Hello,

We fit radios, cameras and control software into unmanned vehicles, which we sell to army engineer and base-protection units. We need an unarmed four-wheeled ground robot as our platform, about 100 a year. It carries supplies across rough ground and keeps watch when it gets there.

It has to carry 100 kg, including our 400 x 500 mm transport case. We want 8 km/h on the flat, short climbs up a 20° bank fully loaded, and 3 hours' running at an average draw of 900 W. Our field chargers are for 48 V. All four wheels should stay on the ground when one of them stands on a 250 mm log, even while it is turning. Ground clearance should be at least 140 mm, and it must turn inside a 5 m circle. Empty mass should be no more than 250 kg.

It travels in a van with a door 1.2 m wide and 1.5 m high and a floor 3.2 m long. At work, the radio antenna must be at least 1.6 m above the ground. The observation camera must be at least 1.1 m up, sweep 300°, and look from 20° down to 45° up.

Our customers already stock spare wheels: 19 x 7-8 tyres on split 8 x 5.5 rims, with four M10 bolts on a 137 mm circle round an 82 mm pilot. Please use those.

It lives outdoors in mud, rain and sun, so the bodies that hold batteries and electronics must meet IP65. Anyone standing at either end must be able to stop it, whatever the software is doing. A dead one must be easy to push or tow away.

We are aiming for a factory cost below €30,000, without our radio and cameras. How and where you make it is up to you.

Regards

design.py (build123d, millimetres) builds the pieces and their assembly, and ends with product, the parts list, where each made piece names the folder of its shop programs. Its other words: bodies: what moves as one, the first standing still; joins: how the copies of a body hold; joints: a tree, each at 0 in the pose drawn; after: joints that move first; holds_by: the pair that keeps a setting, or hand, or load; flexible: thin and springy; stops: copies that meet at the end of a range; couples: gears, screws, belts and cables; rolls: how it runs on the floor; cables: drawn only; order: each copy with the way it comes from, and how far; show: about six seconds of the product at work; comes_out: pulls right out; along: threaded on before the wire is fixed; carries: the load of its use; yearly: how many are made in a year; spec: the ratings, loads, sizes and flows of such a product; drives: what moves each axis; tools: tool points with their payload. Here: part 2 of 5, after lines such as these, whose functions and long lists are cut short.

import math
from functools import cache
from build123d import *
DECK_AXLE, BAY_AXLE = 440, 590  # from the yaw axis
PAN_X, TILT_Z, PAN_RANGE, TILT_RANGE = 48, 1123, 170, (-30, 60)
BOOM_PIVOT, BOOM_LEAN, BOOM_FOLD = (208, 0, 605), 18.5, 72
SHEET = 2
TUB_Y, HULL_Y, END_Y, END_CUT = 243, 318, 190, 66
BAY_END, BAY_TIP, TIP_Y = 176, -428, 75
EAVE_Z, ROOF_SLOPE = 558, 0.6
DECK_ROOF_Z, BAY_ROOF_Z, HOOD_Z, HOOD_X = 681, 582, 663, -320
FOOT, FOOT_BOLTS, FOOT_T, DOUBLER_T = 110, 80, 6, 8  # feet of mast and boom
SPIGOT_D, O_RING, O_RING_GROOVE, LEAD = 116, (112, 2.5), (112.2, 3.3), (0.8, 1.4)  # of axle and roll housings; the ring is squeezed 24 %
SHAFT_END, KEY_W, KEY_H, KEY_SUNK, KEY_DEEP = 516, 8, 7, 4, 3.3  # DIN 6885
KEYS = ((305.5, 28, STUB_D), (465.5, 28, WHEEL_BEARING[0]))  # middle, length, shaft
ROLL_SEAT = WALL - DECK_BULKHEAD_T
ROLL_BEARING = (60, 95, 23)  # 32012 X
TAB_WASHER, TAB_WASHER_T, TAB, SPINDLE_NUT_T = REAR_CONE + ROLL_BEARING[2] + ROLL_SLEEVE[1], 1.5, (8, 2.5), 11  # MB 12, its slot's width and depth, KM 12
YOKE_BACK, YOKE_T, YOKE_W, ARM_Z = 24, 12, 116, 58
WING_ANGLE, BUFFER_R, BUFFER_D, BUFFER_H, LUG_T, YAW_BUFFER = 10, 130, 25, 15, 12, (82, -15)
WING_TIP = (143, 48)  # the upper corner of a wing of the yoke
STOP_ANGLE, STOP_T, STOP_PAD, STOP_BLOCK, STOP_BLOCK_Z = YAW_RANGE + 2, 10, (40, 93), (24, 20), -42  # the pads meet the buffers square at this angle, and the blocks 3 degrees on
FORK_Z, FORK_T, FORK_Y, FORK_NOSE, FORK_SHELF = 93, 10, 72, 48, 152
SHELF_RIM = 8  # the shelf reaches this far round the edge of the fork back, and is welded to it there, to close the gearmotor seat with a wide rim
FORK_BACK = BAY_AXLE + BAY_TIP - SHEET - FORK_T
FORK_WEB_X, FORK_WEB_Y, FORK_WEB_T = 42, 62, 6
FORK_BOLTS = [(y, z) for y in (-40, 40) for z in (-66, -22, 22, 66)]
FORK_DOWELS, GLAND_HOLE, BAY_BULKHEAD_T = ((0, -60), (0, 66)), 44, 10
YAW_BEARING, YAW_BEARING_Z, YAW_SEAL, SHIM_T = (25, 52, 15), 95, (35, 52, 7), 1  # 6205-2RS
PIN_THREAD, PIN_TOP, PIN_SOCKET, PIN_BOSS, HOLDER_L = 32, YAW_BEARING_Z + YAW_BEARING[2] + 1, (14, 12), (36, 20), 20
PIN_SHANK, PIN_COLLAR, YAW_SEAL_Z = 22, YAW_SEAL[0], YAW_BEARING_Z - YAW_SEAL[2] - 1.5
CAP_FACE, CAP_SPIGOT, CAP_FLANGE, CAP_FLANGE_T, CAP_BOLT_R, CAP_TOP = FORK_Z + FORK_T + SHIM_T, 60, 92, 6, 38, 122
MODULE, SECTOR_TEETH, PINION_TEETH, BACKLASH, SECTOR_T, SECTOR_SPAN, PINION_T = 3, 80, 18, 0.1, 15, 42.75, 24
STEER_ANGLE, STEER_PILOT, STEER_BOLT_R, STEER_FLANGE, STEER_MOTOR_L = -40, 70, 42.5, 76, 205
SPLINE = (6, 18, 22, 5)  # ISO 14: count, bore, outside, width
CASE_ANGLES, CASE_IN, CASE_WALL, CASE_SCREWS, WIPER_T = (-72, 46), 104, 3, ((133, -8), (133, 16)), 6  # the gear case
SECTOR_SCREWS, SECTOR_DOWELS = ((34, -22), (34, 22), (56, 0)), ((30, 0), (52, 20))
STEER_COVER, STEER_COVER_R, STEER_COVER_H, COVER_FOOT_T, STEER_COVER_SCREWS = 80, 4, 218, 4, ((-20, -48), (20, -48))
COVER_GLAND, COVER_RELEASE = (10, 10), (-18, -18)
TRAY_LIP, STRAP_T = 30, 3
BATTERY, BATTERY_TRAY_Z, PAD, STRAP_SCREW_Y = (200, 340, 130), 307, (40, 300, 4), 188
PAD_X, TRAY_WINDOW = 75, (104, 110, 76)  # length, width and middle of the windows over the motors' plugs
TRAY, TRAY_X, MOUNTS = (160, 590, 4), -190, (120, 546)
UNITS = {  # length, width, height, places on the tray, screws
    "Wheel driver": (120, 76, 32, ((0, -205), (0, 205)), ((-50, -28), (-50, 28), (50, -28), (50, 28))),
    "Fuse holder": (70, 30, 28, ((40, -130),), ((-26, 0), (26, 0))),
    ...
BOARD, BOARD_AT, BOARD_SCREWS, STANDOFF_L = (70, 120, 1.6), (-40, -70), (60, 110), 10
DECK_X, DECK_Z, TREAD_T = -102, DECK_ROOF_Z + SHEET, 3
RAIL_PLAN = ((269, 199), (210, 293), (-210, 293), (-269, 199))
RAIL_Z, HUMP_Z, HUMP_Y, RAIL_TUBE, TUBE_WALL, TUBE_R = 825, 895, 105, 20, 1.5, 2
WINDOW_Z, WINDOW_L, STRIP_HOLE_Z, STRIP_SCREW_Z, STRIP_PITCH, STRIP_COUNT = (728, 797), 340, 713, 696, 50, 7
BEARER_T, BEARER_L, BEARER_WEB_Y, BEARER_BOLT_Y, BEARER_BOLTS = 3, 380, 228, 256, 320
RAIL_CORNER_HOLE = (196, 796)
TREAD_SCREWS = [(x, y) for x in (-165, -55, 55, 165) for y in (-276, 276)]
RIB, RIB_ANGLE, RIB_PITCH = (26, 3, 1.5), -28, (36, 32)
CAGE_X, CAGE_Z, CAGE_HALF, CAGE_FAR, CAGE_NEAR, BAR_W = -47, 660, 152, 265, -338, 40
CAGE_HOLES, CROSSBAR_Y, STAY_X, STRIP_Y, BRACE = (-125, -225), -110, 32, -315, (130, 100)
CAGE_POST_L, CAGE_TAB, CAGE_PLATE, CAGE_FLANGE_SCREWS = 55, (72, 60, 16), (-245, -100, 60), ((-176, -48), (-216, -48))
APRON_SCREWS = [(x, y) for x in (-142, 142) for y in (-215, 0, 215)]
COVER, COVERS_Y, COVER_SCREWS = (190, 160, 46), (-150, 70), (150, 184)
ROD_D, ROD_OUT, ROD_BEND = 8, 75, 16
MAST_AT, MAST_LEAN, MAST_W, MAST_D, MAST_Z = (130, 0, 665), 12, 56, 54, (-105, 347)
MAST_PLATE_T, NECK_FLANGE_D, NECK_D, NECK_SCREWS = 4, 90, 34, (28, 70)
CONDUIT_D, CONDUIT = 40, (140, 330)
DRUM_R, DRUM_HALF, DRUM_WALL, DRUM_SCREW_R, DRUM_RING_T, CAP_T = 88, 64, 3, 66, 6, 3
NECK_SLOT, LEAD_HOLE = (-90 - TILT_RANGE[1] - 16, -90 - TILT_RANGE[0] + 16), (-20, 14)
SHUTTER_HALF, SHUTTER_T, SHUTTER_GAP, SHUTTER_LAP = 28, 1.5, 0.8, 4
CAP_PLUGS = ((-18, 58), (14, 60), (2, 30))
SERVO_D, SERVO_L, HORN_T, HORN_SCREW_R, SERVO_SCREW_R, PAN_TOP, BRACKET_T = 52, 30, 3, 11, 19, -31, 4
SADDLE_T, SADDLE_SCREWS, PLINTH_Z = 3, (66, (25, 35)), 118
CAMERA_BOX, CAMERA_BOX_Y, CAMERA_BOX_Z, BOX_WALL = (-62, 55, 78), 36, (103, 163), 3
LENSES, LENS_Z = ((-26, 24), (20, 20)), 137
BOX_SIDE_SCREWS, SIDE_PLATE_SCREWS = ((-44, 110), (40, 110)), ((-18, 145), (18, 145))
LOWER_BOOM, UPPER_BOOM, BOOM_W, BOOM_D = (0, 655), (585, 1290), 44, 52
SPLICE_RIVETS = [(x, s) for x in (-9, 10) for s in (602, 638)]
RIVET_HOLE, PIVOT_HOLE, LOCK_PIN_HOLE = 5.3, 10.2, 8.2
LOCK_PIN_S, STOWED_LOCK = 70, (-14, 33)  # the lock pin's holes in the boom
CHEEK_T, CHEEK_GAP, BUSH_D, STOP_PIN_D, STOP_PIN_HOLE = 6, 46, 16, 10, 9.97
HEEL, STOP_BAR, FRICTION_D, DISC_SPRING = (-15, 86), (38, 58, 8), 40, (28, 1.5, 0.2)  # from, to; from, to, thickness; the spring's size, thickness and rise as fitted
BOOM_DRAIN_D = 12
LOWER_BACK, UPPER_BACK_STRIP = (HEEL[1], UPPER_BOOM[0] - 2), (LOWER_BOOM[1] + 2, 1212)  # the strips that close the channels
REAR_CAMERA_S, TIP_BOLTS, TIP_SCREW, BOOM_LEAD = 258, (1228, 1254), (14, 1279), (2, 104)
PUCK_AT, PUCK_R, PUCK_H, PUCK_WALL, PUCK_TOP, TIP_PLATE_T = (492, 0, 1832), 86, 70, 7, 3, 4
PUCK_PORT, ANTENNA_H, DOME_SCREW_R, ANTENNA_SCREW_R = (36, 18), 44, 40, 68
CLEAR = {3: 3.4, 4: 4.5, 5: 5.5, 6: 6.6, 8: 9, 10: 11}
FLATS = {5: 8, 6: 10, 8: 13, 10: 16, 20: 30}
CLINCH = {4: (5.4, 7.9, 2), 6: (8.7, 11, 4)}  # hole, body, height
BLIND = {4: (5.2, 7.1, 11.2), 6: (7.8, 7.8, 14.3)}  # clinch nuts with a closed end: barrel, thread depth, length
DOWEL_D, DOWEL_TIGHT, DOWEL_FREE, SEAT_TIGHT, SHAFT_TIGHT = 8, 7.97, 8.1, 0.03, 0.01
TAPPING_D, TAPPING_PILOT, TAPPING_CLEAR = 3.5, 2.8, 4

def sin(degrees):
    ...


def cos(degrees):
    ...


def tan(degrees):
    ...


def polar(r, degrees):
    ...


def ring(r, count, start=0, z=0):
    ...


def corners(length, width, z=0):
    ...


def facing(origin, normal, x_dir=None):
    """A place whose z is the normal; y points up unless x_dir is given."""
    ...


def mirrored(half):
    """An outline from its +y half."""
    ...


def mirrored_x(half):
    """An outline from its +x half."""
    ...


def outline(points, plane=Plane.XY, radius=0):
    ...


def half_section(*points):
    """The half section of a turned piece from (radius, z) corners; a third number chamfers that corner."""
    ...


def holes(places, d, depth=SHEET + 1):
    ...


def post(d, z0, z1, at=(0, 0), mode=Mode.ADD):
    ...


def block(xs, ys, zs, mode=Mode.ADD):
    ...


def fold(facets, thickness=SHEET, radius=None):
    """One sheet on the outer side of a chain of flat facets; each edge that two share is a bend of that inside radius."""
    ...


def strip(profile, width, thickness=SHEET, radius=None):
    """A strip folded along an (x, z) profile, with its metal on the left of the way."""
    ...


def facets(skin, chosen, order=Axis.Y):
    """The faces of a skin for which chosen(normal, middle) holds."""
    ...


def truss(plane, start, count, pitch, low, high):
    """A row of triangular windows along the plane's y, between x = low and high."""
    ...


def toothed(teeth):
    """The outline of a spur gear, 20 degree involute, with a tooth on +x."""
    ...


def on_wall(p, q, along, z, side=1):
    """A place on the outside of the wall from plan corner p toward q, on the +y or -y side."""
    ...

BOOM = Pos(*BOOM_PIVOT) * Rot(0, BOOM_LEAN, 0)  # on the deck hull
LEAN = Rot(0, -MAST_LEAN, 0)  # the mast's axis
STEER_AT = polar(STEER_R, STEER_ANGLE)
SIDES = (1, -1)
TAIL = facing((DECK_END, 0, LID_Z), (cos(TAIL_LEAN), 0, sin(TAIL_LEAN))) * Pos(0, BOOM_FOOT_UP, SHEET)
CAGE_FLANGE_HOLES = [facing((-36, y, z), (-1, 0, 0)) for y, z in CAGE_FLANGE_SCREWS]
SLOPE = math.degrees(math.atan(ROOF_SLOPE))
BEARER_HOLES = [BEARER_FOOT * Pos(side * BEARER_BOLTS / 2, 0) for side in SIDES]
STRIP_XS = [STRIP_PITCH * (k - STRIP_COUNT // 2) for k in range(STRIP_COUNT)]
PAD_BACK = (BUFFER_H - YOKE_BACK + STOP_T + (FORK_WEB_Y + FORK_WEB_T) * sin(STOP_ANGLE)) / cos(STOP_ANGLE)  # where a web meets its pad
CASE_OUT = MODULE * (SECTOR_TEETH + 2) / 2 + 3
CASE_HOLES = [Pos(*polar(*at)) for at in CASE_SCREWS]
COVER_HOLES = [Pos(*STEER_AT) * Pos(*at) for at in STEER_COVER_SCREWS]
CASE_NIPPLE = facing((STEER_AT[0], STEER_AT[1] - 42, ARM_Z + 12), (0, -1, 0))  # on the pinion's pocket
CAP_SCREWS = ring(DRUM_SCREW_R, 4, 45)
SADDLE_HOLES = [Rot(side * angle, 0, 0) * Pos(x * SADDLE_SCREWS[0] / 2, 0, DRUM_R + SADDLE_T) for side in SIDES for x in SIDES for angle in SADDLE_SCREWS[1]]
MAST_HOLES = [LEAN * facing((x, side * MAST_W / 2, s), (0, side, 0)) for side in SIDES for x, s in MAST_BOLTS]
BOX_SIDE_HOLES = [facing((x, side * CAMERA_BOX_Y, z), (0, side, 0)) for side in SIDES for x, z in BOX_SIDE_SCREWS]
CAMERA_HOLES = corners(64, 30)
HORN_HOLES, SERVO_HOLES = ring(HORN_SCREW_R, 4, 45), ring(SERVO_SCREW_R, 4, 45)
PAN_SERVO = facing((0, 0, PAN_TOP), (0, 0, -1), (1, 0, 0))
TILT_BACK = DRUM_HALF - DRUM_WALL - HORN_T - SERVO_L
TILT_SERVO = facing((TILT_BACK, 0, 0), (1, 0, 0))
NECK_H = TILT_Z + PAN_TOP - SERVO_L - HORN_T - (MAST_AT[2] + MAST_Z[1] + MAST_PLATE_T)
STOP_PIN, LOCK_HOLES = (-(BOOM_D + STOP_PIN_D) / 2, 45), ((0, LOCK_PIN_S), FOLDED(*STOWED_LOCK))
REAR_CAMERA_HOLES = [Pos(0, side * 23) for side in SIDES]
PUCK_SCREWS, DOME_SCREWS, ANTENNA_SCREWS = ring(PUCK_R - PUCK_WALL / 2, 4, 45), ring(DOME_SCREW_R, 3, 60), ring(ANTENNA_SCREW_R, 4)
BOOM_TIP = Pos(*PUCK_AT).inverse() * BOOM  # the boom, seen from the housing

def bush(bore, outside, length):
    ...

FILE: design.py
def make_buffer_lug():
    with BuildPart() as part:
        extrude(outline(mirrored([(ROLL_SEAT - YOKE_BACK - YOKE_T / 2, 22), (0, 14), (-10, 10), (-14, 4)])), -LUG_T)
        Hole(3)
    return part.part


def make_yoke_back():
    """Its wings land on the roll buffers, and pass under the gear case at full lock."""
    wing = [(100, 100 * tan(WING_ANGLE)), (148, 148 * tan(WING_ANGLE)), WING_TIP]
    with BuildPart() as part:
        extrude(outline(mirrored_x([(YOKE_W / 2, -ARM_Z - YOKE_T), (94, -60), (100, -42), *wing, (YOKE_W / 2, ARM_Z + YOKE_T)]), radius=3), YOKE_T)
        Hole(ROLL_BEARING[0] / 2)
        holes([Pos(side * YAW_BUFFER[0], YAW_BUFFER[1]) for side in SIDES], 6, YOKE_T)
    return part.part


def make_stop_block():
    """It stands below a yaw buffer, and stops the fork while the pinion is still in mesh."""
    with BuildPart() as part:
        Box(*STOP_BLOCK, STOP_T, align=(Align.CENTER, Align.CENTER, Align.MIN))
    return part.part


def make_pin_boss():
    """Welded inside each arm, and tapped M20 x 1.5 for the yaw pin."""
    with BuildPart() as part:
        add(bush(PIN_BOSS[0] / 2, *PIN_BOSS))
        Hole(20 / 2)
    return part.part


def on_sector(points, z=0):
    return [Rot(0, 0, STEER_ANGLE) * Pos(*at, z) for at in points]


def yoke_arm(reach):
    with BuildPart() as part:
        extrude(outline([(-YOKE_BACK, -YOKE_W / 2), *reach, (36, 24), (14, YOKE_W / 2), (-YOKE_BACK, YOKE_W / 2)]), YOKE_T)
        Hole(PIN_SHANK / 2)
    return part.part


def make_lower_arm():
    return yoke_arm([(14, -YOKE_W / 2), (36, -24)])


def make_upper_arm():
    with BuildPart() as part:
        add(yoke_arm([(46, -YOKE_W / 2), (68, -28), (68, -4)]))
        holes(on_sector(SECTOR_SCREWS), 8, YOKE_T)
        holes(on_sector(SECTOR_DOWELS), DOWEL_TIGHT, YOKE_T)
    return part.part


def make_yoke_cheek():
    with BuildPart() as part:
        extrude(outline(mirrored([(-YOKE_BACK, ARM_Z), (12, ARM_Z), (12, 46), (4, 30)])), FORK_WEB_T)
        with BuildSketch():
            with Locations((-10, -24), (-10, 24)):
                SlotOverall(30, 12, rotation=90)
        extrude(amount=FORK_WEB_T, mode=Mode.SUBTRACT)
    return part.part


# ================================================================ yaw pivot
def make_fork_back():
    with BuildPart() as part:
        extrude(outline(mirrored_x([(FORK_Y, -FORK_Z - FORK_T), (FORK_Y, FORK_Z + FORK_T)])), FORK_T)
        holes([Pos(*at) for at in FORK_BOLTS], CLEAR[10], FORK_T)
        holes([Pos(*at) for at in FORK_DOWELS], DOWEL_FREE, FORK_T)
        Hole(GLAND_HOLE / 2)
    return part.part


def fork_plate(near_edge, far_edge):
    with BuildPart() as part:
        with BuildSketch():
            with BuildLine():
                nose = CenterArc((0, 0), FORK_NOSE, 115, 130)
                Polyline(nose @ 1, *near_edge, *far_edge[::-1], nose @ 0)
            make_face()
        extrude(amount=FORK_T, dir=(0, 0, 1))
        Hole(CAP_SPIGOT / 2)
        holes(ring(CAP_BOLT_R, 4, 45), 6, FORK_T)
    return part.part


def make_lower_fork_plate():
    """An ear on each side carries a stop pad."""
    edge = [(FORK_WEB_X, FORK_Y), (54, 88), (86, FORK_Y), (FORK_BACK, FORK_Y)]
    return fork_plate([(x, -y) for x, y in edge], edge)


def make_upper_fork_plate():
    """It carries the steering gearmotor too, so that one piece sets the gears' centres."""
    steer, rim = Pos(*STEER_AT), FORK_BACK + SHELF_RIM
    with BuildPart() as part:
        add(fork_plate([(54, -80), (72, -FORK_SHELF), (rim, -FORK_SHELF), (rim, -FORK_Y), (FORK_BACK, -FORK_Y)], [(FORK_WEB_X - 4, FORK_Y), (FORK_BACK, FORK_Y)]))
        holes([steer], STEER_PILOT, FORK_T)
        holes([steer * at for at in ring(STEER_BOLT_R, 4, 45)], 6, FORK_T)
        holes(COVER_HOLES + CASE_HOLES, CLEAR[5], FORK_T)
    return part.part


def make_fork_web():
    pad_top = STOP_PAD[1] - FORK_Z
    with BuildPart() as part:
        extrude(outline([(PAD_BACK, pad_top), (PAD_BACK, -FORK_Z), (FORK_BACK, -FORK_Z), (FORK_BACK, 45), (FORK_WEB_X + 14, 45), (FORK_WEB_X, 31), (FORK_WEB_X, pad_top)]), FORK_WEB_T)
        extrude(outline([(65, -25), (78, -44), (91, -25), (78, -6)], radius=3), FORK_WEB_T, mode=Mode.SUBTRACT)
        with BuildSketch():
            with Locations((116, -22)):
                SlotOverall(96, 18, rotation=90)
        extrude(amount=FORK_WEB_T, mode=Mode.SUBTRACT)
    return part.part


def make_stop_pad():
    """It stands on the lower fork plate, backed by a web."""
    with BuildPart() as part:
        Box(*STOP_PAD, STOP_T, align=(Align.CENTER, Align.MIN, Align.MIN))
    return part.part


PIN_SEAT = YAW_BEARING[0] - 0.02  # g6: the inner ring carries a standing load, and slides on by hand


def make_yaw_pin(stock=0):
    """z = 0 is the shoulder that lies on the yoke's arm; M20 x 1.5 below, tightened to 250 N m by the socket in its top. The collar is the seal's track."""
    shank, collar, seat = PIN_SHANK / 2 - 0.01, PIN_COLLAR / 2 - 0.03 + stock, PIN_SEAT / 2 + stock
    step, top = YAW_BEARING_Z - ARM_Z - YOKE_T, PIN_TOP - ARM_Z - YOKE_T
    with BuildPart() as part:
        revolve(half_section((0, -PIN_THREAD), (10, -PIN_THREAD, 1), (10, -12.5), (9, -11.5), (9, -8.5), (shank, -8.5, 0.5), (shank, 0), (collar, 0, 0.5), (collar, step - 2.6), (collar - 1.5, step),
                             (seat, step), (seat, top, 1), (0, top)), Axis.Z)
        hexagon(PIN_SOCKET[0] + 0.1, top - PIN_SOCKET[1], top, Mode.SUBTRACT)
    return part.part


def make_magnet_holder():
    """It stands in the upper pin's socket, and keeps the encoder's magnet away from the steel."""
    r = PIN_SOCKET[0] / 2
    with BuildPart() as part:
        revolve(half_section((0, 0), (r, 0, 0.5), (r, HOLDER_L, 0.5), (0, HOLDER_L)), Axis.Z)
        post(6.05, HOLDER_L - 3, HOLDER_L, mode=Mode.SUBTRACT)
    return part.part


def make_yaw_cap():
    """A closed housing for bearing and seal; z = 0 is the face that lies on the shim."""
    seat, spigot, flange = (YAW_BEARING[1] - SEAT_TIGHT) / 2, CAP_SPIGOT / 2 - 0.01, CAP_FLANGE / 2
    mouth, floor, top = YAW_SEAL_Z - CAP_FACE, YAW_BEARING_Z + YAW_BEARING[2] - CAP_FACE, CAP_TOP - CAP_FACE
    with BuildPart() as part:
        revolve(half_section((seat, mouth, 0.5), (spigot, mouth, 1), (spigot, 0), (flange, 0, 0.5), (flange, CAP_FLANGE_T, 1), (31, CAP_FLANGE_T),
                             (31, top, 1.5), (0, top), (0, top - 2), (10, top - 2), (10, floor + 2), (22, floor + 2), (22, floor), (seat, floor)), Axis.Z)
        holes(ring(CAP_BOLT_R, 4, 45), CLEAR[6], CAP_FLANGE_T)
        holes(ring(16, 2, 0, top), 3, 7.5)  # for the encoder
    return part.part


def make_yaw_shim():
    """It lies under a cap's flange; its thickness is chosen, from 0.5 to 1.5, to take up the end play of the welded fork."""
    with BuildPart() as part:
        post(CAP_FLANGE - 1, 0, SHIM_T)
        Hole(CAP_SPIGOT / 2 + 0.3)
        holes(ring(CAP_BOLT_R, 4, 45), CLEAR[6], SHIM_T)
    return part.part


def make_sector(rim=None):
    far = MODULE * SECTOR_TEETH / 2 + 10
    with BuildPart() as part:
        extrude(rim or toothed(SECTOR_TEETH), SECTOR_T)
        extrude(outline(mirrored([(far, 60), polar(far, SECTOR_SPAN), polar(100, SECTOR_SPAN), (0, 34), (-29, 16)])), SECTOR_T, mode=Mode.INTERSECT)
        Hole(PIN_COLLAR / 2)
        holes([Pos(*at) for at in SECTOR_SCREWS], CLEAR[8], SECTOR_T)
        holes([Pos(*at) for at in SECTOR_DOWELS], DOWEL_FREE, SECTOR_T)
        holes([Pos(*polar(86, angle)) for angle in (-21, 0, 21)], 18, SECTOR_T)
    return part.part


def splines(z0, z1, play=0, mode=Mode.ADD):
    count, _, outside, width = SPLINE
    with Locations((0, 0, (z0 + z1) / 2)):
        with PolarLocations(outside / 4, count):
            Box(outside / 2 - 8 * play, width - 2 * play, z1 - z0, mode=mode)


def make_pinion():
    with BuildPart() as part:
        extrude(toothed(PINION_TEETH), PINION_T)
        add(bush(SPLINE[1], MODULE * (PINION_TEETH + 2) + 0.02, PINION_T), mode=Mode.INTERSECT)
        splines(0, PINION_T, mode=Mode.SUBTRACT)
    return part.part


SECTOR_Z = (ARM_Z + YOKE_T, ARM_Z + YOKE_T + SECTOR_T)
PINION_Z = SECTOR_Z[0] - 3 - FORK_Z - FORK_T  # below the steering gearmotor's flange
CASE_FLOOR = SECTOR_Z[0] - 4 - CASE_WALL
CASE_MOUTH = Rot(0, 0, CASE_ANGLES[0]) * Rot(90, 0, 0)  # x is the radius, y the height


def make_pinion_guard():
    """A grease case under the upper fork plate, round the pinion and along the sector's rim; its lips run 1 from the sector's faces. Origin on the yaw axis."""
    (low, high), (start, end), pocket, well = SECTOR_Z, CASE_ANGLES, MODULE * (PINION_TEETH + 2) / 2 + 3, FORK_Z + FORK_T + PINION_Z - 10
    lip, wall = CASE_IN + CASE_WALL, CASE_OUT + CASE_WALL
    inside = [(CASE_IN, low - 1), (lip, low - 1), (lip, low - 4), (CASE_OUT, low - 4), (CASE_OUT, high + 4), (lip, high + 4), (lip, high + 1), (CASE_IN, high + 1)]
    with BuildPart() as part:
        revolve(outline([(CASE_IN, CASE_FLOOR), (wall, CASE_FLOOR), (wall, FORK_Z), (CASE_IN, FORK_Z)], Plane(CASE_MOUTH)), Axis.Z, end - start)
        post(2 * (pocket + CASE_WALL), well - CASE_WALL, FORK_Z, STEER_AT)
        extrude(outline([(STEER_AT[0] + x, STEER_AT[1] + y) for x, y in mirrored_x([(28, STEER_COVER_SCREWS[0][1] - 8), (28, -10)])], Plane.XY.offset(FORK_Z), 7), -12)
        with Locations(*(Pos(0, 0, FORK_Z - 6) * at for at in CASE_HOLES)):
            Cylinder(7, 12)
        with Locations(CASE_NIPPLE * Pos(0, 0, -5)):
            Cylinder(7, 10)
        post(2 * pocket, well, FORK_Z, STEER_AT, Mode.SUBTRACT)
        revolve(outline(inside, Plane(CASE_MOUTH)), Axis.Z, end - start - 1.5, mode=Mode.SUBTRACT)
        post(2 * CASE_IN + 2, low - 1, high + 1, mode=Mode.SUBTRACT)
        holes([Pos(0, 0, FORK_Z) * at for at in COVER_HOLES + CASE_HOLES], 6, 10)  # for heat-set inserts
        holes([CASE_NIPPLE], 7, 11)
    return part.part


def make_sector_wiper():
    """Felt on the mouth of the gear case: it brushes the sector's faces and tips on their way in."""
    (low, high), tip = SECTOR_Z, MODULE * (SECTOR_TEETH + 2) / 2
    with BuildPart() as part:
        block((CASE_IN, CASE_OUT + CASE_WALL), (CASE_FLOOR, FORK_Z), (0, WIPER_T))
        block((CASE_IN, tip), (low, high), (0, WIPER_T), Mode.SUBTRACT)
    return part.part


def make_steering_cover():
    with BuildPart() as part:
        with BuildSketch():
            RectangleRounded(STEER_COVER, STEER_COVER, STEER_COVER_R)
            RectangleRounded(STEER_COVER - 2 * TUBE_WALL, STEER_COVER - 2 * TUBE_WALL, STEER_COVER_R - TUBE_WALL, mode=Mode.SUBTRACT)
        extrude(amount=STEER_COVER_H)
    return part.part


def make_steering_cover_top():
    with BuildPart() as part:
        with BuildSketch():
            RectangleRounded(STEER_COVER, STEER_COVER, STEER_COVER_R)
        extrude(amount=SHEET)
        holes([Pos(*COVER_GLAND)], 20.3)
        holes([Pos(*COVER_RELEASE)], 14)  # the brake's release screw comes out here, through a grommet
    return part.part


def make_steering_cover_foot():
    with BuildPart() as part:
        extrude(outline(mirrored_x([(31, -STEER_COVER / 2), (31, -FORK_SHELF - STEER_AT[1])]), radius=1.5), COVER_FOOT_T)
        holes([Pos(*at) for at in STEER_COVER_SCREWS], CLEAR[5], COVER_FOOT_T)
    return part.part


# ================================================================ batteries and electronics
def make_battery_tray():
    half = BATTERY[0] / 2 + 1
    with BuildPart() as part:
        add(strip([(half, TRAY_LIP), (half, 0), (-half, 0), (-half, TRAY_LIP)], 2 * TUB_Y))
        holes([Pos(0, side * STRAP_SCREW_Y) for side in SIDES], CLINCH[6][0])
        with BuildSketch():
            with Locations(*((0, side * TRAY_WINDOW[2]) for side in SIDES)):
                RectangleRounded(*TRAY_WINDOW[:2], 15)
        extrude(amount=-SHEET, mode=Mode.SUBTRACT)
    return part.part


def make_battery_strap():
    leg, foot, top = BATTERY[1] / 2 + 1, STRAP_SCREW_Y + 14, BATTERY[2] + 2 * PAD[2] - 1
    with BuildPart() as part:
        add(strip([(-foot, 0), (-leg, 0), (-leg, top), (leg, top), (leg, 0), (foot, 0)], PAD[0], STRAP_T))
        holes([Pos(side * STRAP_SCREW_Y, 0) for side in SIDES], CLEAR[6], STRAP_T)
    return part.part


def make_battery_pad():
    with BuildPart() as part:
        Box(*PAD, align=(Align.CENTER, Align.CENTER, Align.MIN))
    return part.part


def make_electronics_tray():
    """It lies on the hull's two shelves, in heat paste, and leads the drivers' heat into the skin; z = 0 is its top."""
    with BuildPart() as part:
        extrude(outline(mirrored([(TRAY[0] / 2, TRAY[1] / 2), (-TRAY[0] / 2, TRAY[1] / 2)]), radius=8), -TRAY[2])
        holes(corners(*MOUNTS), CLEAR[6], TRAY[2])
        holes([Pos(*place) * Pos(*at) for *_, places, screws in UNITS.values() for place in places for at in screws], CLEAR[4], TRAY[2])
        holes([Pos(*BOARD_AT) * at for at in corners(*BOARD_SCREWS)], 4.2, TRAY[2])
    return part.part


def make_controller_board():
    with BuildPart() as part:
        Box(*BOARD, align=(Align.CENTER, Align.CENTER, Align.MIN))
        holes(corners(*BOARD_SCREWS), 3.2)
    return part.part


# ================================================================ deck and rail: origin on the floor under the deck's middle
def make_deck_bearer():
    foot = lambda y: (y, EAVE_Z + (HULL_Y - y) * ROOF_SLOPE + (SHEET + BEARER_T) / cos(SLOPE))
    shelf, side = DECK_Z - BEARER_T, RAIL_PLAN[1][1]
    profile = [foot(276), foot(BEARER_WEB_Y), (BEARER_WEB_Y, shelf), (side, shelf), (side, STRIP_SCREW_Z + 8)]
    with BuildPart() as part:
        add(Rot(0, 0, 90) * strip(profile, BEARER_L, BEARER_T))
        holes([Pos(-DECK_X, 0) * at for at in BEARER_HOLES], CLEAR[6], 4)
        holes([Pos(x, y, DECK_Z) for x, y in TREAD_SCREWS if y > 0], CLEAR[5], 4)
        holes([facing((x, side, STRIP_SCREW_Z), (0, 1, 0)) for x in STRIP_XS], CLEAR[5], 4)
    return part.part


TREAD_PLAN = [(x - math.copysign(4, x), y - (7 if y > 250 else 2)) for x, y in RAIL_PLAN]
RIBS = [(x, y) for x in range(-6 * RIB_PITCH[0], 7 * RIB_PITCH[0], RIB_PITCH[0]) for y in range(-8 * RIB_PITCH[1], 9 * RIB_PITCH[1], RIB_PITCH[1]) if abs(x) + 0.6 * abs(y) < 362]


def make_tread_plate():
    length, width, height = RIB
    with BuildPart() as rib:
        with BuildSketch():
            Rectangle(length + 2 * height, width + 2 * height, rotation=RIB_ANGLE)
        extrude(amount=height, taper=45)
    with BuildPart() as part:
        extrude(outline(mirrored(TREAD_PLAN)), TREAD_T)
        holes([Pos(*at) for at in TREAD_SCREWS], CLEAR[5], TREAD_T)
        with Locations(*((x, y, TREAD_T) for x, y in RIBS)):
            add(rib.part)
        with Locations(*RIBS):
            add(rib.part, mode=Mode.SUBTRACT)
    return part.part


@cache
def rail_skin():
    low = DECK_Z - BEARER_T
    with BuildPart() as skin:
        extrude(outline(mirrored_x([(300, low), (300, RAIL_Z), (RAIL_PLAN[0][1], RAIL_Z), (HUMP_Y, HUMP_Z)]), Plane.YZ), 300, both=True)
        extrude(outline(mirrored(RAIL_PLAN)), HUMP_Z, mode=Mode.INTERSECT)
    return skin.part


def make_rail_side():
    side = facing((0, RAIL_PLAN[1][1], 0), (0, 1, 0))
    with BuildPart() as part:
        add(fold(facets(rail_skin(), lambda n, c: n.Y > 0.99)))
        extrude(outline(mirrored_x([(WINDOW_L / 2, z) for z in WINDOW_Z]), Plane(side), 6), SHEET, mode=Mode.SUBTRACT)
        holes([side * Pos(x, STRIP_HOLE_Z) for x in STRIP_XS], 12)
        holes([side * Pos(x, STRIP_SCREW_Z) for x in STRIP_XS], CLEAR[5])
        holes([side * Pos(end * RAIL_CORNER_HOLE[0], RAIL_CORNER_HOLE[1]) for end in SIDES], 8)
    return part.part


def make_rail_head():
    """The closed end of the rail, toward the joint."""
    with BuildPart() as part:
        add(fold(facets(rail_skin(), lambda n, c: n.X > 0.3)))
        holes([on_wall(*RAIL_PLAN[:2], RAIL_PLAN[1][0] - RAIL_CORNER_HOLE[0], RAIL_CORNER_HOLE[1], side) for side in SIDES], 8)
    return part.part


def make_rail_tail():
    end, (low, high) = Plane.YZ.offset(RAIL_PLAN[0][0]), WINDOW_Z
    windows = [outline(mirrored_x([(88, low), (88, high + HUMP_Z - RAIL_Z)]), end, 6)]
    for side in SIDES:
        windows.append(outline([(side * y, z) for y, z in ((118, low), (182, low), (182, high + 6), (118, high + 54))], end, 6))
        chamfer_wall = on_wall(RAIL_PLAN[0], RAIL_PLAN[1], math.dist(*RAIL_PLAN[:2]) / 2, 0, side)
        windows.append(outline(mirrored_x([(38, low), (38, high)]), Plane(chamfer_wall), 6))
    with BuildPart() as part:
        add(fold(facets(rail_skin(), lambda n, c: n.X > 0.3)))
        for window in windows:
            extrude(window, SHEET + 1, both=True, mode=Mode.SUBTRACT)
    return part.part


def box_tube(length, start=0, end=0, width=RAIL_TUBE):
    """Box tube along x, with its long edge on y = 0 and its width toward +y; each mitre shortens the +y side."""
    with BuildPart() as part:
        with BuildSketch(Plane.YZ.offset(-width * 2)):
            with Locations((width / 2, 0)):
                RectangleRounded(width, RAIL_TUBE, TUBE_R)
                RectangleRounded(width - 2 * TUBE_WALL, RAIL_TUBE - 2 * TUBE_WALL, TUBE_R - TUBE_WALL, mode=Mode.SUBTRACT)
        extrude(amount=length + width * 4)
        split(bisect_by=Plane((0, 0, 0), z_dir=(cos(start), -sin(start), 0)))
        split(bisect_by=Plane((length, 0, 0), z_dir=(-cos(end), -sin(end), 0)))
    return part.part


CORNER = math.degrees(math.atan2(RAIL_PLAN[1][1] - RAIL_PLAN[0][1], RAIL_PLAN[0][0] - RAIL_PLAN[1][0]))
RISE = math.degrees(math.atan2(HUMP_Z - RAIL_Z, RAIL_PLAN[0][1] - HUMP_Y))
BRACE_ANGLE = math.degrees(math.atan2(BRACE[1], BRACE[0]))
TUBES = {  # length of the long edge, mitres, width
    "side_tube": (2 * RAIL_PLAN[1][0], CORNER / 2, CORNER / 2, RAIL_TUBE),
    "corner_tube": (math.dist(*RAIL_PLAN[:2]), 90 - CORNER, CORNER / 2, RAIL_TUBE),
    "rising_tube": ((HUMP_Z - RAIL_Z) / sin(RISE), -RISE, RISE / 2, RAIL_TUBE),
    "top_tube": (2 * HUMP_Y, RISE / 2, RISE / 2, RAIL_TUBE),
    "cage_side_bar": (2 * (CAGE_HALF + BAR_W), 0, 0, BAR_W),
    "cage_end_bar": (CAGE_FAR - CAGE_NEAR, 0, 0, BAR_W),
    "cage_crossbar": (2 * CAGE_HALF, 0, 0, RAIL_TUBE),
    "cage_stay": (CROSSBAR_Y - RAIL_TUBE / 2 - STRIP_Y, 0, 0, RAIL_TUBE),
    "cage_post": (CAGE_POST_L, 0, 0, RAIL_TUBE),
    "cage_brace": (math.hypot(*BRACE), BRACE_ANGLE, 90 - BRACE_ANGLE, RAIL_TUBE),
}


def make_side_tube():
    return box_tube(*TUBES["side_tube"])


def make_corner_tube():
    return box_tube(*TUBES["corner_tube"])


def make_rising_tube():
    return box_tube(*TUBES["rising_tube"])


def make_top_tube():
    return box_tube(*TUBES["top_tube"])


# ================================================================ cage
def make_cage_side_bar():
    return box_tube(*TUBES["cage_side_bar"])


def make_cage_end_bar():
    with BuildPart() as part:
        add(box_tube(*TUBES["cage_end_bar"]))
        holes([Pos(y - CAGE_NEAR, BAR_W / 2, RAIL_TUBE / 2) for y in CAGE_HOLES], TAPPING_PILOT)
    return part.part


def make_cage_crossbar():
    return box_tube(*TUBES["cage_crossbar"])


def make_cage_stay():
    return box_tube(*TUBES["cage_stay"])


def make_cage_brace():
    return box_tube(*TUBES["cage_brace"])


def make_cage_post():
    return box_tube(*TUBES["cage_post"])


def make_cage_tab():
    _, length, width = CAGE_TAB
    with BuildPart() as part:
        extrude(outline(mirrored([(width / 2, length / 2), (-width / 2, length / 2)]), radius=3), 4)
    return part.part


def make_cage_apron():
    """The leg under each end bar; origin on the lid, at the cage's middle."""
    web, top = CAGE_HALF + BAR_W - 6, CAGE_Z - RAIL_TUBE - BAY_ROOF_Z - SHEET
    upright = outline(mirrored_x([(236, SHEET), (236, 16), (CAGE_FAR, top - 8), (CAGE_FAR, top)]), Plane.YZ.offset(web)).face()
    foot = Face(Wire.make_polygon([(132, -236, SHEET), (132, 236, SHEET), (web, 236, SHEET), (web, -236, SHEET)]))
    with BuildPart() as part:
        add(fold([foot, upright]))
        holes([Pos(x, y) for x, y in APRON_SCREWS if x > 0], CLEAR[6])
        for y in (-165, -55, 55, 165):
            extrude(outline([(y - 45, 17), (y + 45, 17), (y + 45, top - 10), (y - 45, top - 10)], Plane.YZ.offset(web), 8), SHEET, mode=Mode.SUBTRACT)
    return part.part


def make_cage_skirt():
    with BuildPart() as part:
        add(strip([(SHEET, -56), (SHEET, -SHEET), (24, -SHEET)], CAGE_HALF + STAY_X - RAIL_TUBE / 2))
    return part.part


def make_cage_plate():
    """It lies on the rear bar, and is folded down toward the joint."""
    near, far, drop = CAGE_PLATE
    with BuildPart() as part:
        add(Pos(0, (near + far) / 2) * strip([(-33, -drop), (-33, 0), (16, 0)], far - near, 3))
        holes([Pos(0, y) for y in CAGE_HOLES], TAPPING_CLEAR, 4)
        holes(CAGE_FLANGE_HOLES, CLEAR[5], 4)
    return part.part


ROD_HALF = CAGE_HALF + BAR_W - 12


def make_guard_rod():
    with BuildPart() as part:
        with BuildLine() as path:
            FilletPolyline((-ROD_HALF, 0), (-ROD_HALF, ROD_OUT), (ROD_HALF, ROD_OUT), (ROD_HALF, 0), radius=ROD_BEND)
        with BuildSketch(Plane((-ROD_HALF, 0, 0), z_dir=(0, 1, 0))):
            Circle(ROD_D / 2)
        sweep(path=path.wire())
    return part.part


def make_equipment_cover():
    length, width, height = COVER
    leg, foot = width / 2 - SHEET, COVER_SCREWS[1] / 2 + 9
    with BuildPart() as part:
        add(Rot(0, 0, 90) * strip([(-foot, 0), (-leg, 0), (-leg, height - SHEET), (leg, height - SHEET), (leg, 0), (foot, 0)], length))
        holes(corners(*COVER_SCREWS), CLEAR[4])
    return part.part

# ================================================================ mast and head
def make_mast():
    """A channel with latticed cheeks, cut upright at its foot and level at its top."""
    (low, high), foot = MAST_Z, BAY_AXLE + BAY_TIP - SHEET - FOOT_T - MAST_AT[0]
    rear, front = (SHEET - MAST_D / 2) / cos(MAST_LEAN), MAST_D / 2 / cos(MAST_LEAN)
    slant = tan(MAST_LEAN)
    with BuildPart() as skin:
        extrude(outline([(rear - slant * high, high), (rear - slant * low, low), (foot, low), (foot, (front - foot) / slant), (front - slant * high, high)], Plane.XZ), MAST_W / 2 - SHEET, both=True)
    with BuildPart() as part:
        add(fold(facets(skin.part, lambda n, c: abs(n.Y) > 0.99 or n.X < -0.9)))
        for window in truss(Plane(LEAN) * Plane.XZ, 20, 7, 40, -13, 19):
            extrude(window, MAST_W, both=True, mode=Mode.SUBTRACT)
        holes(MAST_HOLES, CLINCH[6][0])
    return part.part


def make_mast_plate():
    with BuildPart() as part:
        post(NECK_FLANGE_D, 0, MAST_PLATE_T)
        holes(corners(*NECK_SCREWS), CLEAR[4], MAST_PLATE_T)
        Hole(HORN_SCREW_R + 5)
    return part.part


def make_conduit():
    with BuildPart() as part:
        post(CONDUIT_D, 0, CONDUIT[1] - CONDUIT[0])
        Hole(CONDUIT_D / 2 - TUBE_WALL)
    return part.part


def make_neck():
    with BuildPart() as part:
        revolve(half_section((0, 0), (NECK_FLANGE_D / 2 - 1, 0, 0.5), (NECK_FLANGE_D / 2 - 1, 8, 1), (NECK_D / 2, 8), (NECK_D / 2, NECK_H, 0.5), (0, NECK_H)), Axis.Z)
        holes(corners(*NECK_SCREWS), 4, 9)
        holes(HORN_HOLES, CLEAR[4], NECK_H)
    return part.part


def make_servo_bracket():
    """Origin on the tilt axis, above the pan servo."""
    leg = TILT_BACK - BRACKET_T
    with BuildPart() as part:
        add(strip([(leg, 26), (leg, PAN_TOP + BRACKET_T), (-27, PAN_TOP + BRACKET_T)], SERVO_D + 2, BRACKET_T))
        holes([servo * at for servo in (PAN_SERVO, TILT_SERVO) for at in SERVO_HOLES], CLEAR[3], BRACKET_T)
    return part.part


def make_drum():
    """A rolled shell about x; the slot below lets it tilt round the neck."""
    with BuildPart() as part:
        Cylinder(DRUM_R, 2 * DRUM_HALF, rotation=(0, 90, 0))
        Cylinder(DRUM_R - DRUM_WALL, 2 * DRUM_HALF, rotation=(0, 90, 0), mode=Mode.SUBTRACT)
        slot = [(0, 0), *(polar(2 * DRUM_R, angle) for angle in (NECK_SLOT[0], sum(NECK_SLOT) / 2, NECK_SLOT[1]))]
        extrude(outline(slot, Plane.YZ), NECK_D / 2 + 2, both=True, mode=Mode.SUBTRACT)
        holes(SADDLE_HOLES, TAPPING_PILOT, 8)
        holes([Pos(LEAD_HOLE[0], 0, DRUM_R)], LEAD_HOLE[1], 8)
    return part.part


def make_drum_shutter():
    """A springy band inside the drum that covers the slot at every tilt, with a cup that fits the pan servo."""
    outside, cup = DRUM_R - DRUM_WALL - SHUTTER_GAP, SERVO_D / 2 + 0.1
    start, end = NECK_SLOT[0] + TILT_RANGE[0] - SHUTTER_LAP, NECK_SLOT[1] + TILT_RANGE[1] + SHUTTER_LAP
    with BuildPart() as part:
        Cylinder(outside, 2 * SHUTTER_HALF, rotation=(0, 90, 0))
        Cylinder(outside - SHUTTER_T, 2 * SHUTTER_HALF, rotation=(0, 90, 0), mode=Mode.SUBTRACT)
        extrude(outline([(0, 0), *(polar(2 * DRUM_R, angle) for angle in (end, 90, start))], Plane.YZ), SHUTTER_HALF, both=True, mode=Mode.SUBTRACT)
        with BuildPart():
            post(2 * (cup + SHUTTER_T), -DRUM_R, PAN_TOP - SERVO_L + 12)
            Hole(cup)
            Cylinder(outside - SHUTTER_T / 2, 2 * DRUM_HALF, rotation=(0, 90, 0), mode=Mode.INTERSECT)
        post(NECK_D + 0.8, -DRUM_R, 0, mode=Mode.SUBTRACT)
    return part.part


def make_drum_end():
    with BuildPart() as part:
        post(2 * (DRUM_R - DRUM_WALL) - 0.2, 0, DRUM_WALL)
        holes(HORN_HOLES, CLEAR[4], DRUM_WALL)
    return part.part


def make_drum_ring():
    outside = 2 * (DRUM_R - DRUM_WALL) - 0.2
    with BuildPart() as part:
        post(outside, -DRUM_RING_T, 0)
        Hole(DRUM_R - 10)
        with BuildSketch():
            with PolarLocations(DRUM_SCREW_R + 6, len(CAP_SCREWS), 45):
                SlotCenterToCenter(12, 12)
        extrude(amount=-DRUM_RING_T)
        holes(CAP_SCREWS, 4, DRUM_RING_T)
    return part.part


def make_drum_cap():
    with BuildPart() as part:
        post(2 * DRUM_R, 0, CAP_T)
        holes(CAP_SCREWS, CLEAR[4], CAP_T)
        holes([Pos(*at) for at in CAP_PLUGS], 16.3, CAP_T)
    return part.part


def make_saddle():
    """A curved plate on the drum, with a plinth for the camera and its box."""
    xs, half = (CAMERA_BOX[0] + BOX_WALL + 0.4, CAMERA_BOX[1] - BOX_WALL - 0.4), CAMERA_BOX_Y - BOX_WALL - 0.1
    with BuildPart() as part:
        Cylinder(DRUM_R + SADDLE_T, 88, rotation=(0, 90, 0))
        extrude(outline(mirrored([(44, 60), (-44, 60)]), radius=10), PLINTH_Z, mode=Mode.INTERSECT)
        block(xs, (-half, half), (DRUM_R - 10, PLINTH_Z))
        block((xs[0] + 4, xs[1] - 4), (11 - half, half - 11), (0, PLINTH_Z - 4), Mode.SUBTRACT)
        Cylinder(DRUM_R, 4 * DRUM_HALF, rotation=(0, 90, 0), mode=Mode.SUBTRACT)
        holes(SADDLE_HOLES, TAPPING_CLEAR, 5)
        holes(BOX_SIDE_HOLES, TAPPING_PILOT, 16)
        holes([Pos(0, 0, PLINTH_Z) * at for at in CAMERA_HOLES], CLEAR[4], 5)
        holes([Pos(LEAD_HOLE[0], 0, PLINTH_Z)], LEAD_HOLE[1], 5)
    return part.part


def make_camera_box():
    (rear, foot, peak), (low, high) = CAMERA_BOX, CAMERA_BOX_Z
    with BuildPart() as part:
        extrude(outline([(rear, low), (foot, low), (foot, PLINTH_Z), (peak, high - 6), (peak, high), (rear, high)], Plane.XZ), CAMERA_BOX_Y, both=True)
        fillet(part.edges().group_by(Axis.Z)[-1], 2)
        extrude(outline([(rear + BOX_WALL, low), (foot - BOX_WALL, low), (foot - BOX_WALL, PLINTH_Z + 1), (peak - 5, high - 7), (peak - 5, high - BOX_WALL), (rear + BOX_WALL, high - BOX_WALL)], Plane.XZ),
                CAMERA_BOX_Y - BOX_WALL, both=True, mode=Mode.SUBTRACT)
        holes(BOX_SIDE_HOLES, TAPPING_CLEAR, 4)
        for x, d in LENSES:
            holes([facing((x, CAMERA_BOX_Y, LENS_Z), (0, 1, 0))], d + 2, 4)
        with Locations(*(facing((rear + BOX_WALL + 3, y, z), (1, 0, 0)) for y, z in SIDE_PLATE_SCREWS)):
            Cylinder(5, 8)
        holes([facing((rear, y, z), (1, 0, 0)) for y, z in SIDE_PLATE_SCREWS], TAPPING_PILOT, 11)
    return part.part


def make_side_plate():
    """The sun shield beside the lenses: a shallow tray whose rim faces the box."""
    shape, depth = [(-CAMERA_BOX_Y, 96), (104, 96), (104, 196), (70, 196), (-CAMERA_BOX_Y, 166)], 22
    back = Plane.YZ.offset(CAMERA_BOX[0] - depth)
    with BuildPart() as part:
        extrude(outline(shape, back, 9), depth)
        with BuildSketch(back.offset(BOX_WALL)):
            offset(outline(shape, radius=9), -BOX_WALL, mode=Mode.ADD)
        extrude(amount=depth, mode=Mode.SUBTRACT)
        screws = [facing((CAMERA_BOX[0] - depth / 2, y, z), (1, 0, 0)) for y, z in SIDE_PLATE_SCREWS]
        with Locations(*screws):
            Cylinder(7, depth)
        holes(screws, TAPPING_CLEAR, depth)
        holes([at * Pos(0, 0, -depth / 2) for at in screws], 8, depth - BOX_WALL)
    return part.part


# ================================================================ boom: origin on its pivot, z along it
def across_boom(points, y=0):
    return [facing((x, y, s), (0, 1, 0), (1, 0, 0)) for x, s in points]


def channel(cheek, width):
    """A channel whose web faces -x, from the outline of its cheeks."""
    with BuildPart() as skin:
        extrude(outline(cheek, Plane.XZ), width / 2 - SHEET, both=True)
    return fold(facets(skin.part, lambda n, c: abs(n.Y) > 0.99 or n.X < -0.99))


def make_lower_boom():
    web, back, top = SHEET - BOOM_D / 2, BOOM_D / 2, LOWER_BOOM[1]
    with BuildPart() as part:
        add(channel([(web, top), (web, 0), (-9, -23), (9, -23), (back, 0), (back, top)], BOOM_W))
        for start, count in ((118, 2), (285, 6)):
            for window in truss(Plane.XZ, start, count, 44, -13, 18):
                extrude(window, BOOM_W, both=True, mode=Mode.SUBTRACT)
        holes(across_boom([(0, 0)]), BUSH_D + 0.5, BOOM_W)
        holes(across_boom([(0, LOCK_PIN_S), STOWED_LOCK]), 9, BOOM_W)
        holes(across_boom([BOOM_LEAD], -BOOM_W / 2), LEAD_HOLE[1])
        holes(across_boom(SPLICE_RIVETS), RIVET_HOLE, BOOM_W)
    return part.part


def make_heel_block():
    """It fills the foot of the channel, and takes the pivot, the lock pin and both stops."""
    with BuildPart() as part:
        extrude(outline(mirrored([(BOOM_D / 2, BOOM_W / 2 - SHEET), (SHEET - BOOM_D / 2, BOOM_W / 2 - SHEET)]), Plane.XY.offset(HEEL[0]), SHEET), HEEL[1] - HEEL[0])
        holes(across_boom([(0, 0)]), BUSH_D, BOOM_W)
        holes(across_boom([(0, LOCK_PIN_S), STOWED_LOCK]), LOCK_PIN_HOLE, BOOM_W)
    return part.part


def back_strip(width, span):
    """It closes a channel against twisting; y is the station on the boom."""
    with BuildPart() as part:
        block((-width / 2, width / 2), span, (-SHEET, 0))
    return part.part


def make_lower_back():
    """The notch in its foot lets out the rain that runs down the boom onto the heel block."""
    with BuildPart() as part:
        add(back_strip(BOOM_W - 2 * SHEET, LOWER_BACK))
        holes([Pos(0, REAR_CAMERA_S) * at for at in REAR_CAMERA_HOLES], CLINCH[4][0])
        holes([Pos(0, REAR_CAMERA_S)], LEAD_HOLE[1])
        holes([Pos(0, LOWER_BACK[0])], BOOM_DRAIN_D)
    return part.part


def make_upper_back():
    return back_strip(BOOM_W - 4 * SHEET, UPPER_BACK_STRIP)


UPPER_WEB, UPPER_BACK = 2 * SHEET - BOOM_D / 2, 21
TIP_HOLES = [facing((UPPER_WEB, 0, s), (1, 0, 0)) for s in TIP_BOLTS]
TIP_SCREWS = [facing((TIP_SCREW[0], side * (BOOM_W / 2 - SHEET), TIP_SCREW[1]), (0, side, 0)) for side in SIDES]


def make_upper_boom():
    """It nests in the lower channel."""
    with BuildPart() as part:
        add(channel([(x, s) for x, s in zip((UPPER_WEB, UPPER_WEB, UPPER_BACK, UPPER_BACK), UPPER_BOOM[::-1] + UPPER_BOOM)], BOOM_W - 2 * SHEET))
        for window in truss(Plane.XZ, 668, 12, 44, -11, 14):
            extrude(window, BOOM_W, both=True, mode=Mode.SUBTRACT)
        holes(across_boom(SPLICE_RIVETS), RIVET_HOLE, BOOM_W)
        holes(TIP_HOLES, CLEAR[5])
        holes(TIP_SCREWS, TAPPING_CLEAR)
    return part.part


def make_boom_cheek():
    """Drawn with y along the boom; its sloping edge stands on the foot plate. The lock pin has a hole for each end of the fold."""
    foot = [(BOOM.inverse() * TAIL * Pos(0, s, FOOT_T)).position for s in (48, -48)]
    with BuildPart() as part:
        extrude(outline([*((p.X, p.Z) for p in foot), (28, -37), (68, -20), (68, -2), (15, LOCK_PIN_S + 8), (7, LOCK_PIN_S + 15), (-12, LOCK_PIN_S + 15), (-42, 56)]), CHEEK_T)
        Hole(PIVOT_HOLE / 2)
        holes([Pos(*at) for at in LOCK_HOLES], LOCK_PIN_HOLE, CHEEK_T)
        holes([Pos(*STOP_PIN)], STOP_PIN_HOLE, CHEEK_T)
    return part.part


def make_stop_bar():
    """The folded boom's heel lies flat on it."""
    with BuildPart() as part:
        block((-CHEEK_GAP / 2, CHEEK_GAP / 2), STOP_BAR[:2], (0, STOP_BAR[2]))
    return part.part


def make_boom_bush():
    return bush(PIVOT_HOLE, BUSH_D + 0.03, BOOM_W - 0.4)


def make_friction_washer():
    """One on each side holds the unpinned boom; its thickness is chosen, from 0.5 to 1.5, to leave at most 0.2 of play between the coated cheeks."""
    with BuildPart() as part:
        post(FRICTION_D, 0, (CHEEK_GAP - BOOM_W) / 2)
        Hole(CLEAR[10] / 2)
    return part.part


def make_tip_plate():
    """The floor of the housing, with a tab that lies on the boom's web."""
    half, web = BOOM_W / 2 - 2 * SHEET, UPPER_WEB - SHEET
    on_web = lambda y, s: (BOOM_TIP * Pos(web, y, s)).position
    corner = UPPER_BOOM[1] + (TIP_PLATE_T - on_web(0, UPPER_BOOM[1]).Z) / cos(BOOM_LEAN)
    with BuildSketch(Plane.XY.offset(TIP_PLATE_T)) as floor:
        Circle(PUCK_R)
        Rectangle(on_web(0, corner).X, 2 * half, align=(Align.MIN, Align.CENTER))
    tab = Face(Wire.make_polygon([on_web(y, s) for y, s in ((-half, corner), (half, corner), (half, TIP_BOLTS[0] - 11), (-half, TIP_BOLTS[0] - 11))]))
    with BuildPart() as part:
        add(fold([-floor.sketch.face(), tab], TIP_PLATE_T, 5))
        holes([BOOM_TIP * at for at in TIP_HOLES], CLEAR[5], 7)
        holes(PUCK_SCREWS, TAPPING_CLEAR, TIP_PLATE_T)
        holes(DOME_SCREWS + ANTENNA_SCREWS, CLEAR[4], TIP_PLATE_T)
        holes([Pos()], 14, TIP_PLATE_T)
    return part.part


def make_boom_housing():
    """The radome over the radio head; z = 0 is its rim."""
    inside = PUCK_R - PUCK_WALL
    with BuildPart() as part:
        revolve(half_section((inside, 0, 0.5), (PUCK_R, 0, 0.3), (PUCK_R, PUCK_H, 2), (0, PUCK_H), (0, PUCK_H - PUCK_TOP), (inside, PUCK_H - PUCK_TOP)), Axis.Z)
        holes(PUCK_SCREWS, TAPPING_PILOT, 13)
        holes([facing((PUCK_R, 0, PUCK_PORT[0] - TIP_PLATE_T), (1, 0, 0))], PUCK_PORT[1], 12)
    return part.part


def make_boom_cap():
    """It plugs the boom and covers the cables on their way into the housing."""
    front, rear = ((BOOM_TIP * Pos(x, 0, UPPER_BOOM[1])).position for x in (UPPER_WEB - SHEET, UPPER_BACK))
    half, low, top, end = BOOM_W / 2 - 2 * SHEET - 0.15, TIP_PLATE_T + 0.4, TIP_PLATE_T + PUCK_H, BOOM_TIP * Pos(0, 0, UPPER_BOOM[1])
    with BuildPart() as part:
        extrude(outline([(80, low), (front.X, low), (front.X, front.Z), (rear.X, rear.Z), (rear.X, 26), (120, top), (80, top)], Plane.XZ), BOOM_W / 2, both=True)
        extrude(outline(mirrored([(UPPER_BACK, half), (UPPER_WEB + 3, half), (UPPER_WEB + 0.3, half - 3)]), Plane(end)), -20)
        post(2 * PUCK_R + 0.4, 0, top, mode=Mode.SUBTRACT)
        extrude(outline([(80, low + 3), (front.X + 4, low + 3), (rear.X - 3, 2), (rear.X - 3, 25), (118, top - 3), (80, top - 3)], Plane.XZ), BOOM_W / 2 - 3, both=True, mode=Mode.SUBTRACT)
        holes([end], 16, 24)
        holes([BOOM_TIP * at for at in TIP_SCREWS], TAPPING_PILOT, 15)
    return part.part

# ================================================================ standard parts
def hexagon(flats, z0, z1, mode=Mode.ADD):
    with BuildSketch(Plane.XY.offset(z0)) as sketch:
        RegularPolygon(flats / 2, 6, major_radius=False)
    extrude(sketch.sketch, z1 - z0, mode=mode)


@cache
def make_cap_screw(d, length):
    with BuildPart() as part:
        revolve(half_section((0, -length), (d / 2, -length, 0.4), (d / 2, 0), (head := {3: 2.75, 4: 3.5, 5: 4.25, 6: 5, 8: 6.5, 10: 8}[d], 0), (head, d, d / 10), (0, d)), Axis.Z)
        hexagon({3: 2.5, 4: 3, 5: 4, 6: 5, 8: 6, 10: 8}[d], 0.45 * d, d, Mode.SUBTRACT)
    return part.part


@cache
def make_button_screw(d, length):
    head, height = {4: 3.8, 5: 4.75, 6: 5.25, 8: 7}[d], 0.55 * d
    with BuildPart() as part:
        revolve(half_section((0, -length), (d / 2, -length, 0.4), (d / 2, 0), (head, 0), (head, 0.15 * height), (0.8 * head, 0.6 * height), (0.42 * head, height), (0, height)), Axis.Z)
        hexagon(0.6 * d, 0.4 * height, height, Mode.SUBTRACT)
    return part.part


@cache
def make_hex_bolt(d, length):
    with BuildPart() as part:
        hexagon(FLATS[d], 0, {8: 5.3, 10: 6.4}[d])
        post(d, -length, 0)
    return part.part


def make_set_screw():
    with BuildPart() as part:
        revolve(half_section((0, -6), (3, -6, 1), (3, 0, 0.5), (0, 0)), Axis.Z)
        hexagon(3, -2, 0, Mode.SUBTRACT)
    return part.part


@cache
def make_tapping_screw(length=13):
    with BuildPart() as part:
        revolve(half_section((0, -length), (0.35, -length), (TAPPING_D / 2, 2.8 - length), (TAPPING_D / 2, 0), (3.3, 0), (3.3, 2.9, 1.1), (0, 2.9)), Axis.Z)
    return part.part


@cache
def make_lock_nut(d):
    nut, whole = {5: (4.7, 6.2), 8: (6.8, 9.2), 10: (8.4, 11.4), 20: (18, 24)}[d]
    with BuildPart() as part:
        hexagon(FLATS[d], 0, nut)
        post(0.9 * FLATS[d], nut, whole)
        Hole(d / 2)
    return part.part


@cache
def make_panel_nut(d):
    with BuildPart() as part:
        hexagon(d + 5, 0, 5)
        Hole(d / 2)
    return part.part


@cache
def make_clinch_nut(d):
    hole, body, height = CLINCH[d]
    with BuildPart() as part:
        revolve(half_section((d / 2, -0.9), (hole / 2, -0.9), (hole / 2, 0), (body / 2, 0), (body / 2, height), (d / 2, height)), Axis.Z)
    return part.part


@cache
def make_blind_nut(d):
    """Pressed in before coating and plugged, so that the coat closes the joint; its clinching ring and undercut are not drawn"""
    (hole, body, height), (barrel, _, length) = CLINCH[d], BLIND[d]
    with BuildPart() as part:
        revolve(half_section((d / 2, -1.4), (hole / 2, -1.4), (hole / 2, 0), (body / 2, 0), (body / 2, height), (barrel / 2, height), (barrel / 2, length, 1), (0, length),
                             (0, length - 1.5), (d / 2, length - 1.5)), Axis.Z)
    return part.part


def make_insert(d):
    with BuildPart() as part:
        post(d + 1, -8, 0)
        Hole(d / 2)
    return part.part


def make_o_ring():
    with BuildPart() as part:
        Torus(sum(O_RING) / 2, O_RING[1] / 2)
    return part.part


@cache
def make_ring(bore, outside, height, corner=0):
    """A washer, a standoff or a ring of a bearing or encoder."""
    with BuildPart() as part:
        post(outside, 0, height)
        Hole(bore / 2)
        if corner:
            chamfer(part.edges().filter_by(GeomType.CIRCLE), corner)
    return part.part


@cache
def make_dowel(d, length, lead=0.8):
    with BuildPart() as part:
        revolve(half_section((0, 0), (d / 2, 0, lead), (d / 2, length, lead), (0, length)), Axis.Z)
    return part.part


def make_rivet():
    grip = 2 * SHEET
    with BuildPart() as part:
        revolve(half_section((0, -grip - 3), (1, -grip - 3), (3, -grip - 2), (4.4, -grip), (2.5, -grip), (2.5, 0), (4.4, 0), (3, 2), (1, 3), (0, 3)), Axis.Z)
    return part.part


def make_key():
    with BuildPart() as part:
        with BuildSketch():
            SlotOverall(KEYS[0][1], KEY_W)
        extrude(amount=KEY_H)
    return part.part


def race(bearing):
    return bearing[0] + 0.32 * (bearing[1] - bearing[0])


def make_inner_ring(bearing):
    return make_ring(bearing[0], race(bearing), bearing[2], 0.7)


def make_outer_ring(bearing):
    return make_ring(race(bearing) + 0.5, bearing[1], bearing[2], 0.7)


def make_roll_cone():
    """The inner ring with its rollers; z = 0 is its wide end."""
    bore, width = ROLL_BEARING[0] / 2, ROLL_BEARING[2]
    with BuildPart() as part:
        revolve(half_section((bore, 0, 1), (38, 0), (44.95, 5.5), (38.95, width - 1), (bore, width - 1, 1)), Axis.Z)
    return part.part


def make_roll_cup():
    outside, width = ROLL_BEARING[1] / 2, ROLL_BEARING[2]
    with BuildPart() as part:
        revolve(half_section((45, 5.5), (outside, 5.5, 0.5), (outside, width, 1), (39, width), (39, width - 1)), Axis.Z)
    return part.part


@cache
def make_circlip(groove, inside, thickness):
    with BuildPart() as part:
        add(make_ring(inside, groove, thickness))
        block((0, groove), (-7, 7), (0, thickness), Mode.SUBTRACT)
    return part.part


@cache
def make_lip_seal(shaft, outside, width):
    r = shaft / 2
    with BuildPart() as part:
        revolve(half_section((r + 2, 0), (outside / 2, 0, 0.5), (outside / 2, width, 0.5), (r + 2, width), (r - 0.2, width - 1.5), (r + 1.5, width / 2), (r - 0.2, 1.5)), Axis.Z)
    return part.part


def make_spindle_nut():
    with BuildPart() as part:
        add(make_ring(ROLL_BEARING[0], 80, SPINDLE_NUT_T))
        with PolarLocations(40, 4):
            Box(6, 7, 30, mode=Mode.SUBTRACT)
    return part.part


def make_tab_washer():
    """Its inner tab lies in the spindle's slot, and one outer tab is bent into a slot of the nut."""
    bore = ROLL_BEARING[0] / 2
    with BuildPart() as part:
        add(make_ring(2 * bore + 0.2, 79, TAB_WASHER_T))
        block((bore - TAB[1] + 0.1, bore + 1), (0.1 - TAB[0] / 2, TAB[0] / 2 - 0.1), (0, TAB_WASHER_T))
        block((-38.8, -37.3), (-3.4, 3.4), (0, 7))
    return part.part


def make_disc_spring():
    outside, thickness, rise = DISC_SPRING
    with BuildPart() as part:
        revolve(half_section((PIVOT_HOLE / 2, rise), (outside / 2, 0), (outside / 2, thickness), (PIVOT_HOLE / 2, thickness + rise)), Axis.Z)
    return part.part


def make_grease_nipple():
    with BuildPart() as part:
        post(6, -6, 0)
        hexagon(7, 0, 3)
        revolve(half_section((0, 3), (2, 3), (2, 7), (3.2, 9), (2, 12), (0, 12)), Axis.Z)
    return part.part


def make_buffer():
    with BuildPart() as part:
        revolve(half_section((0, -10), (3, -10), (3, 0), (BUFFER_D / 2, 0), (BUFFER_D / 2, BUFFER_H, 1.5), (0, BUFFER_H)), Axis.Z)
    return part.part


def make_drain_plug():
    with BuildPart() as part:
        revolve(half_section((0, -4), (8.3, -4, 1.5), (8.3, -SHEET), (7.3, -SHEET), (7.3, 0), (11, 0), (11, 2, 1), (0, 2)), Axis.Z)
    return part.part
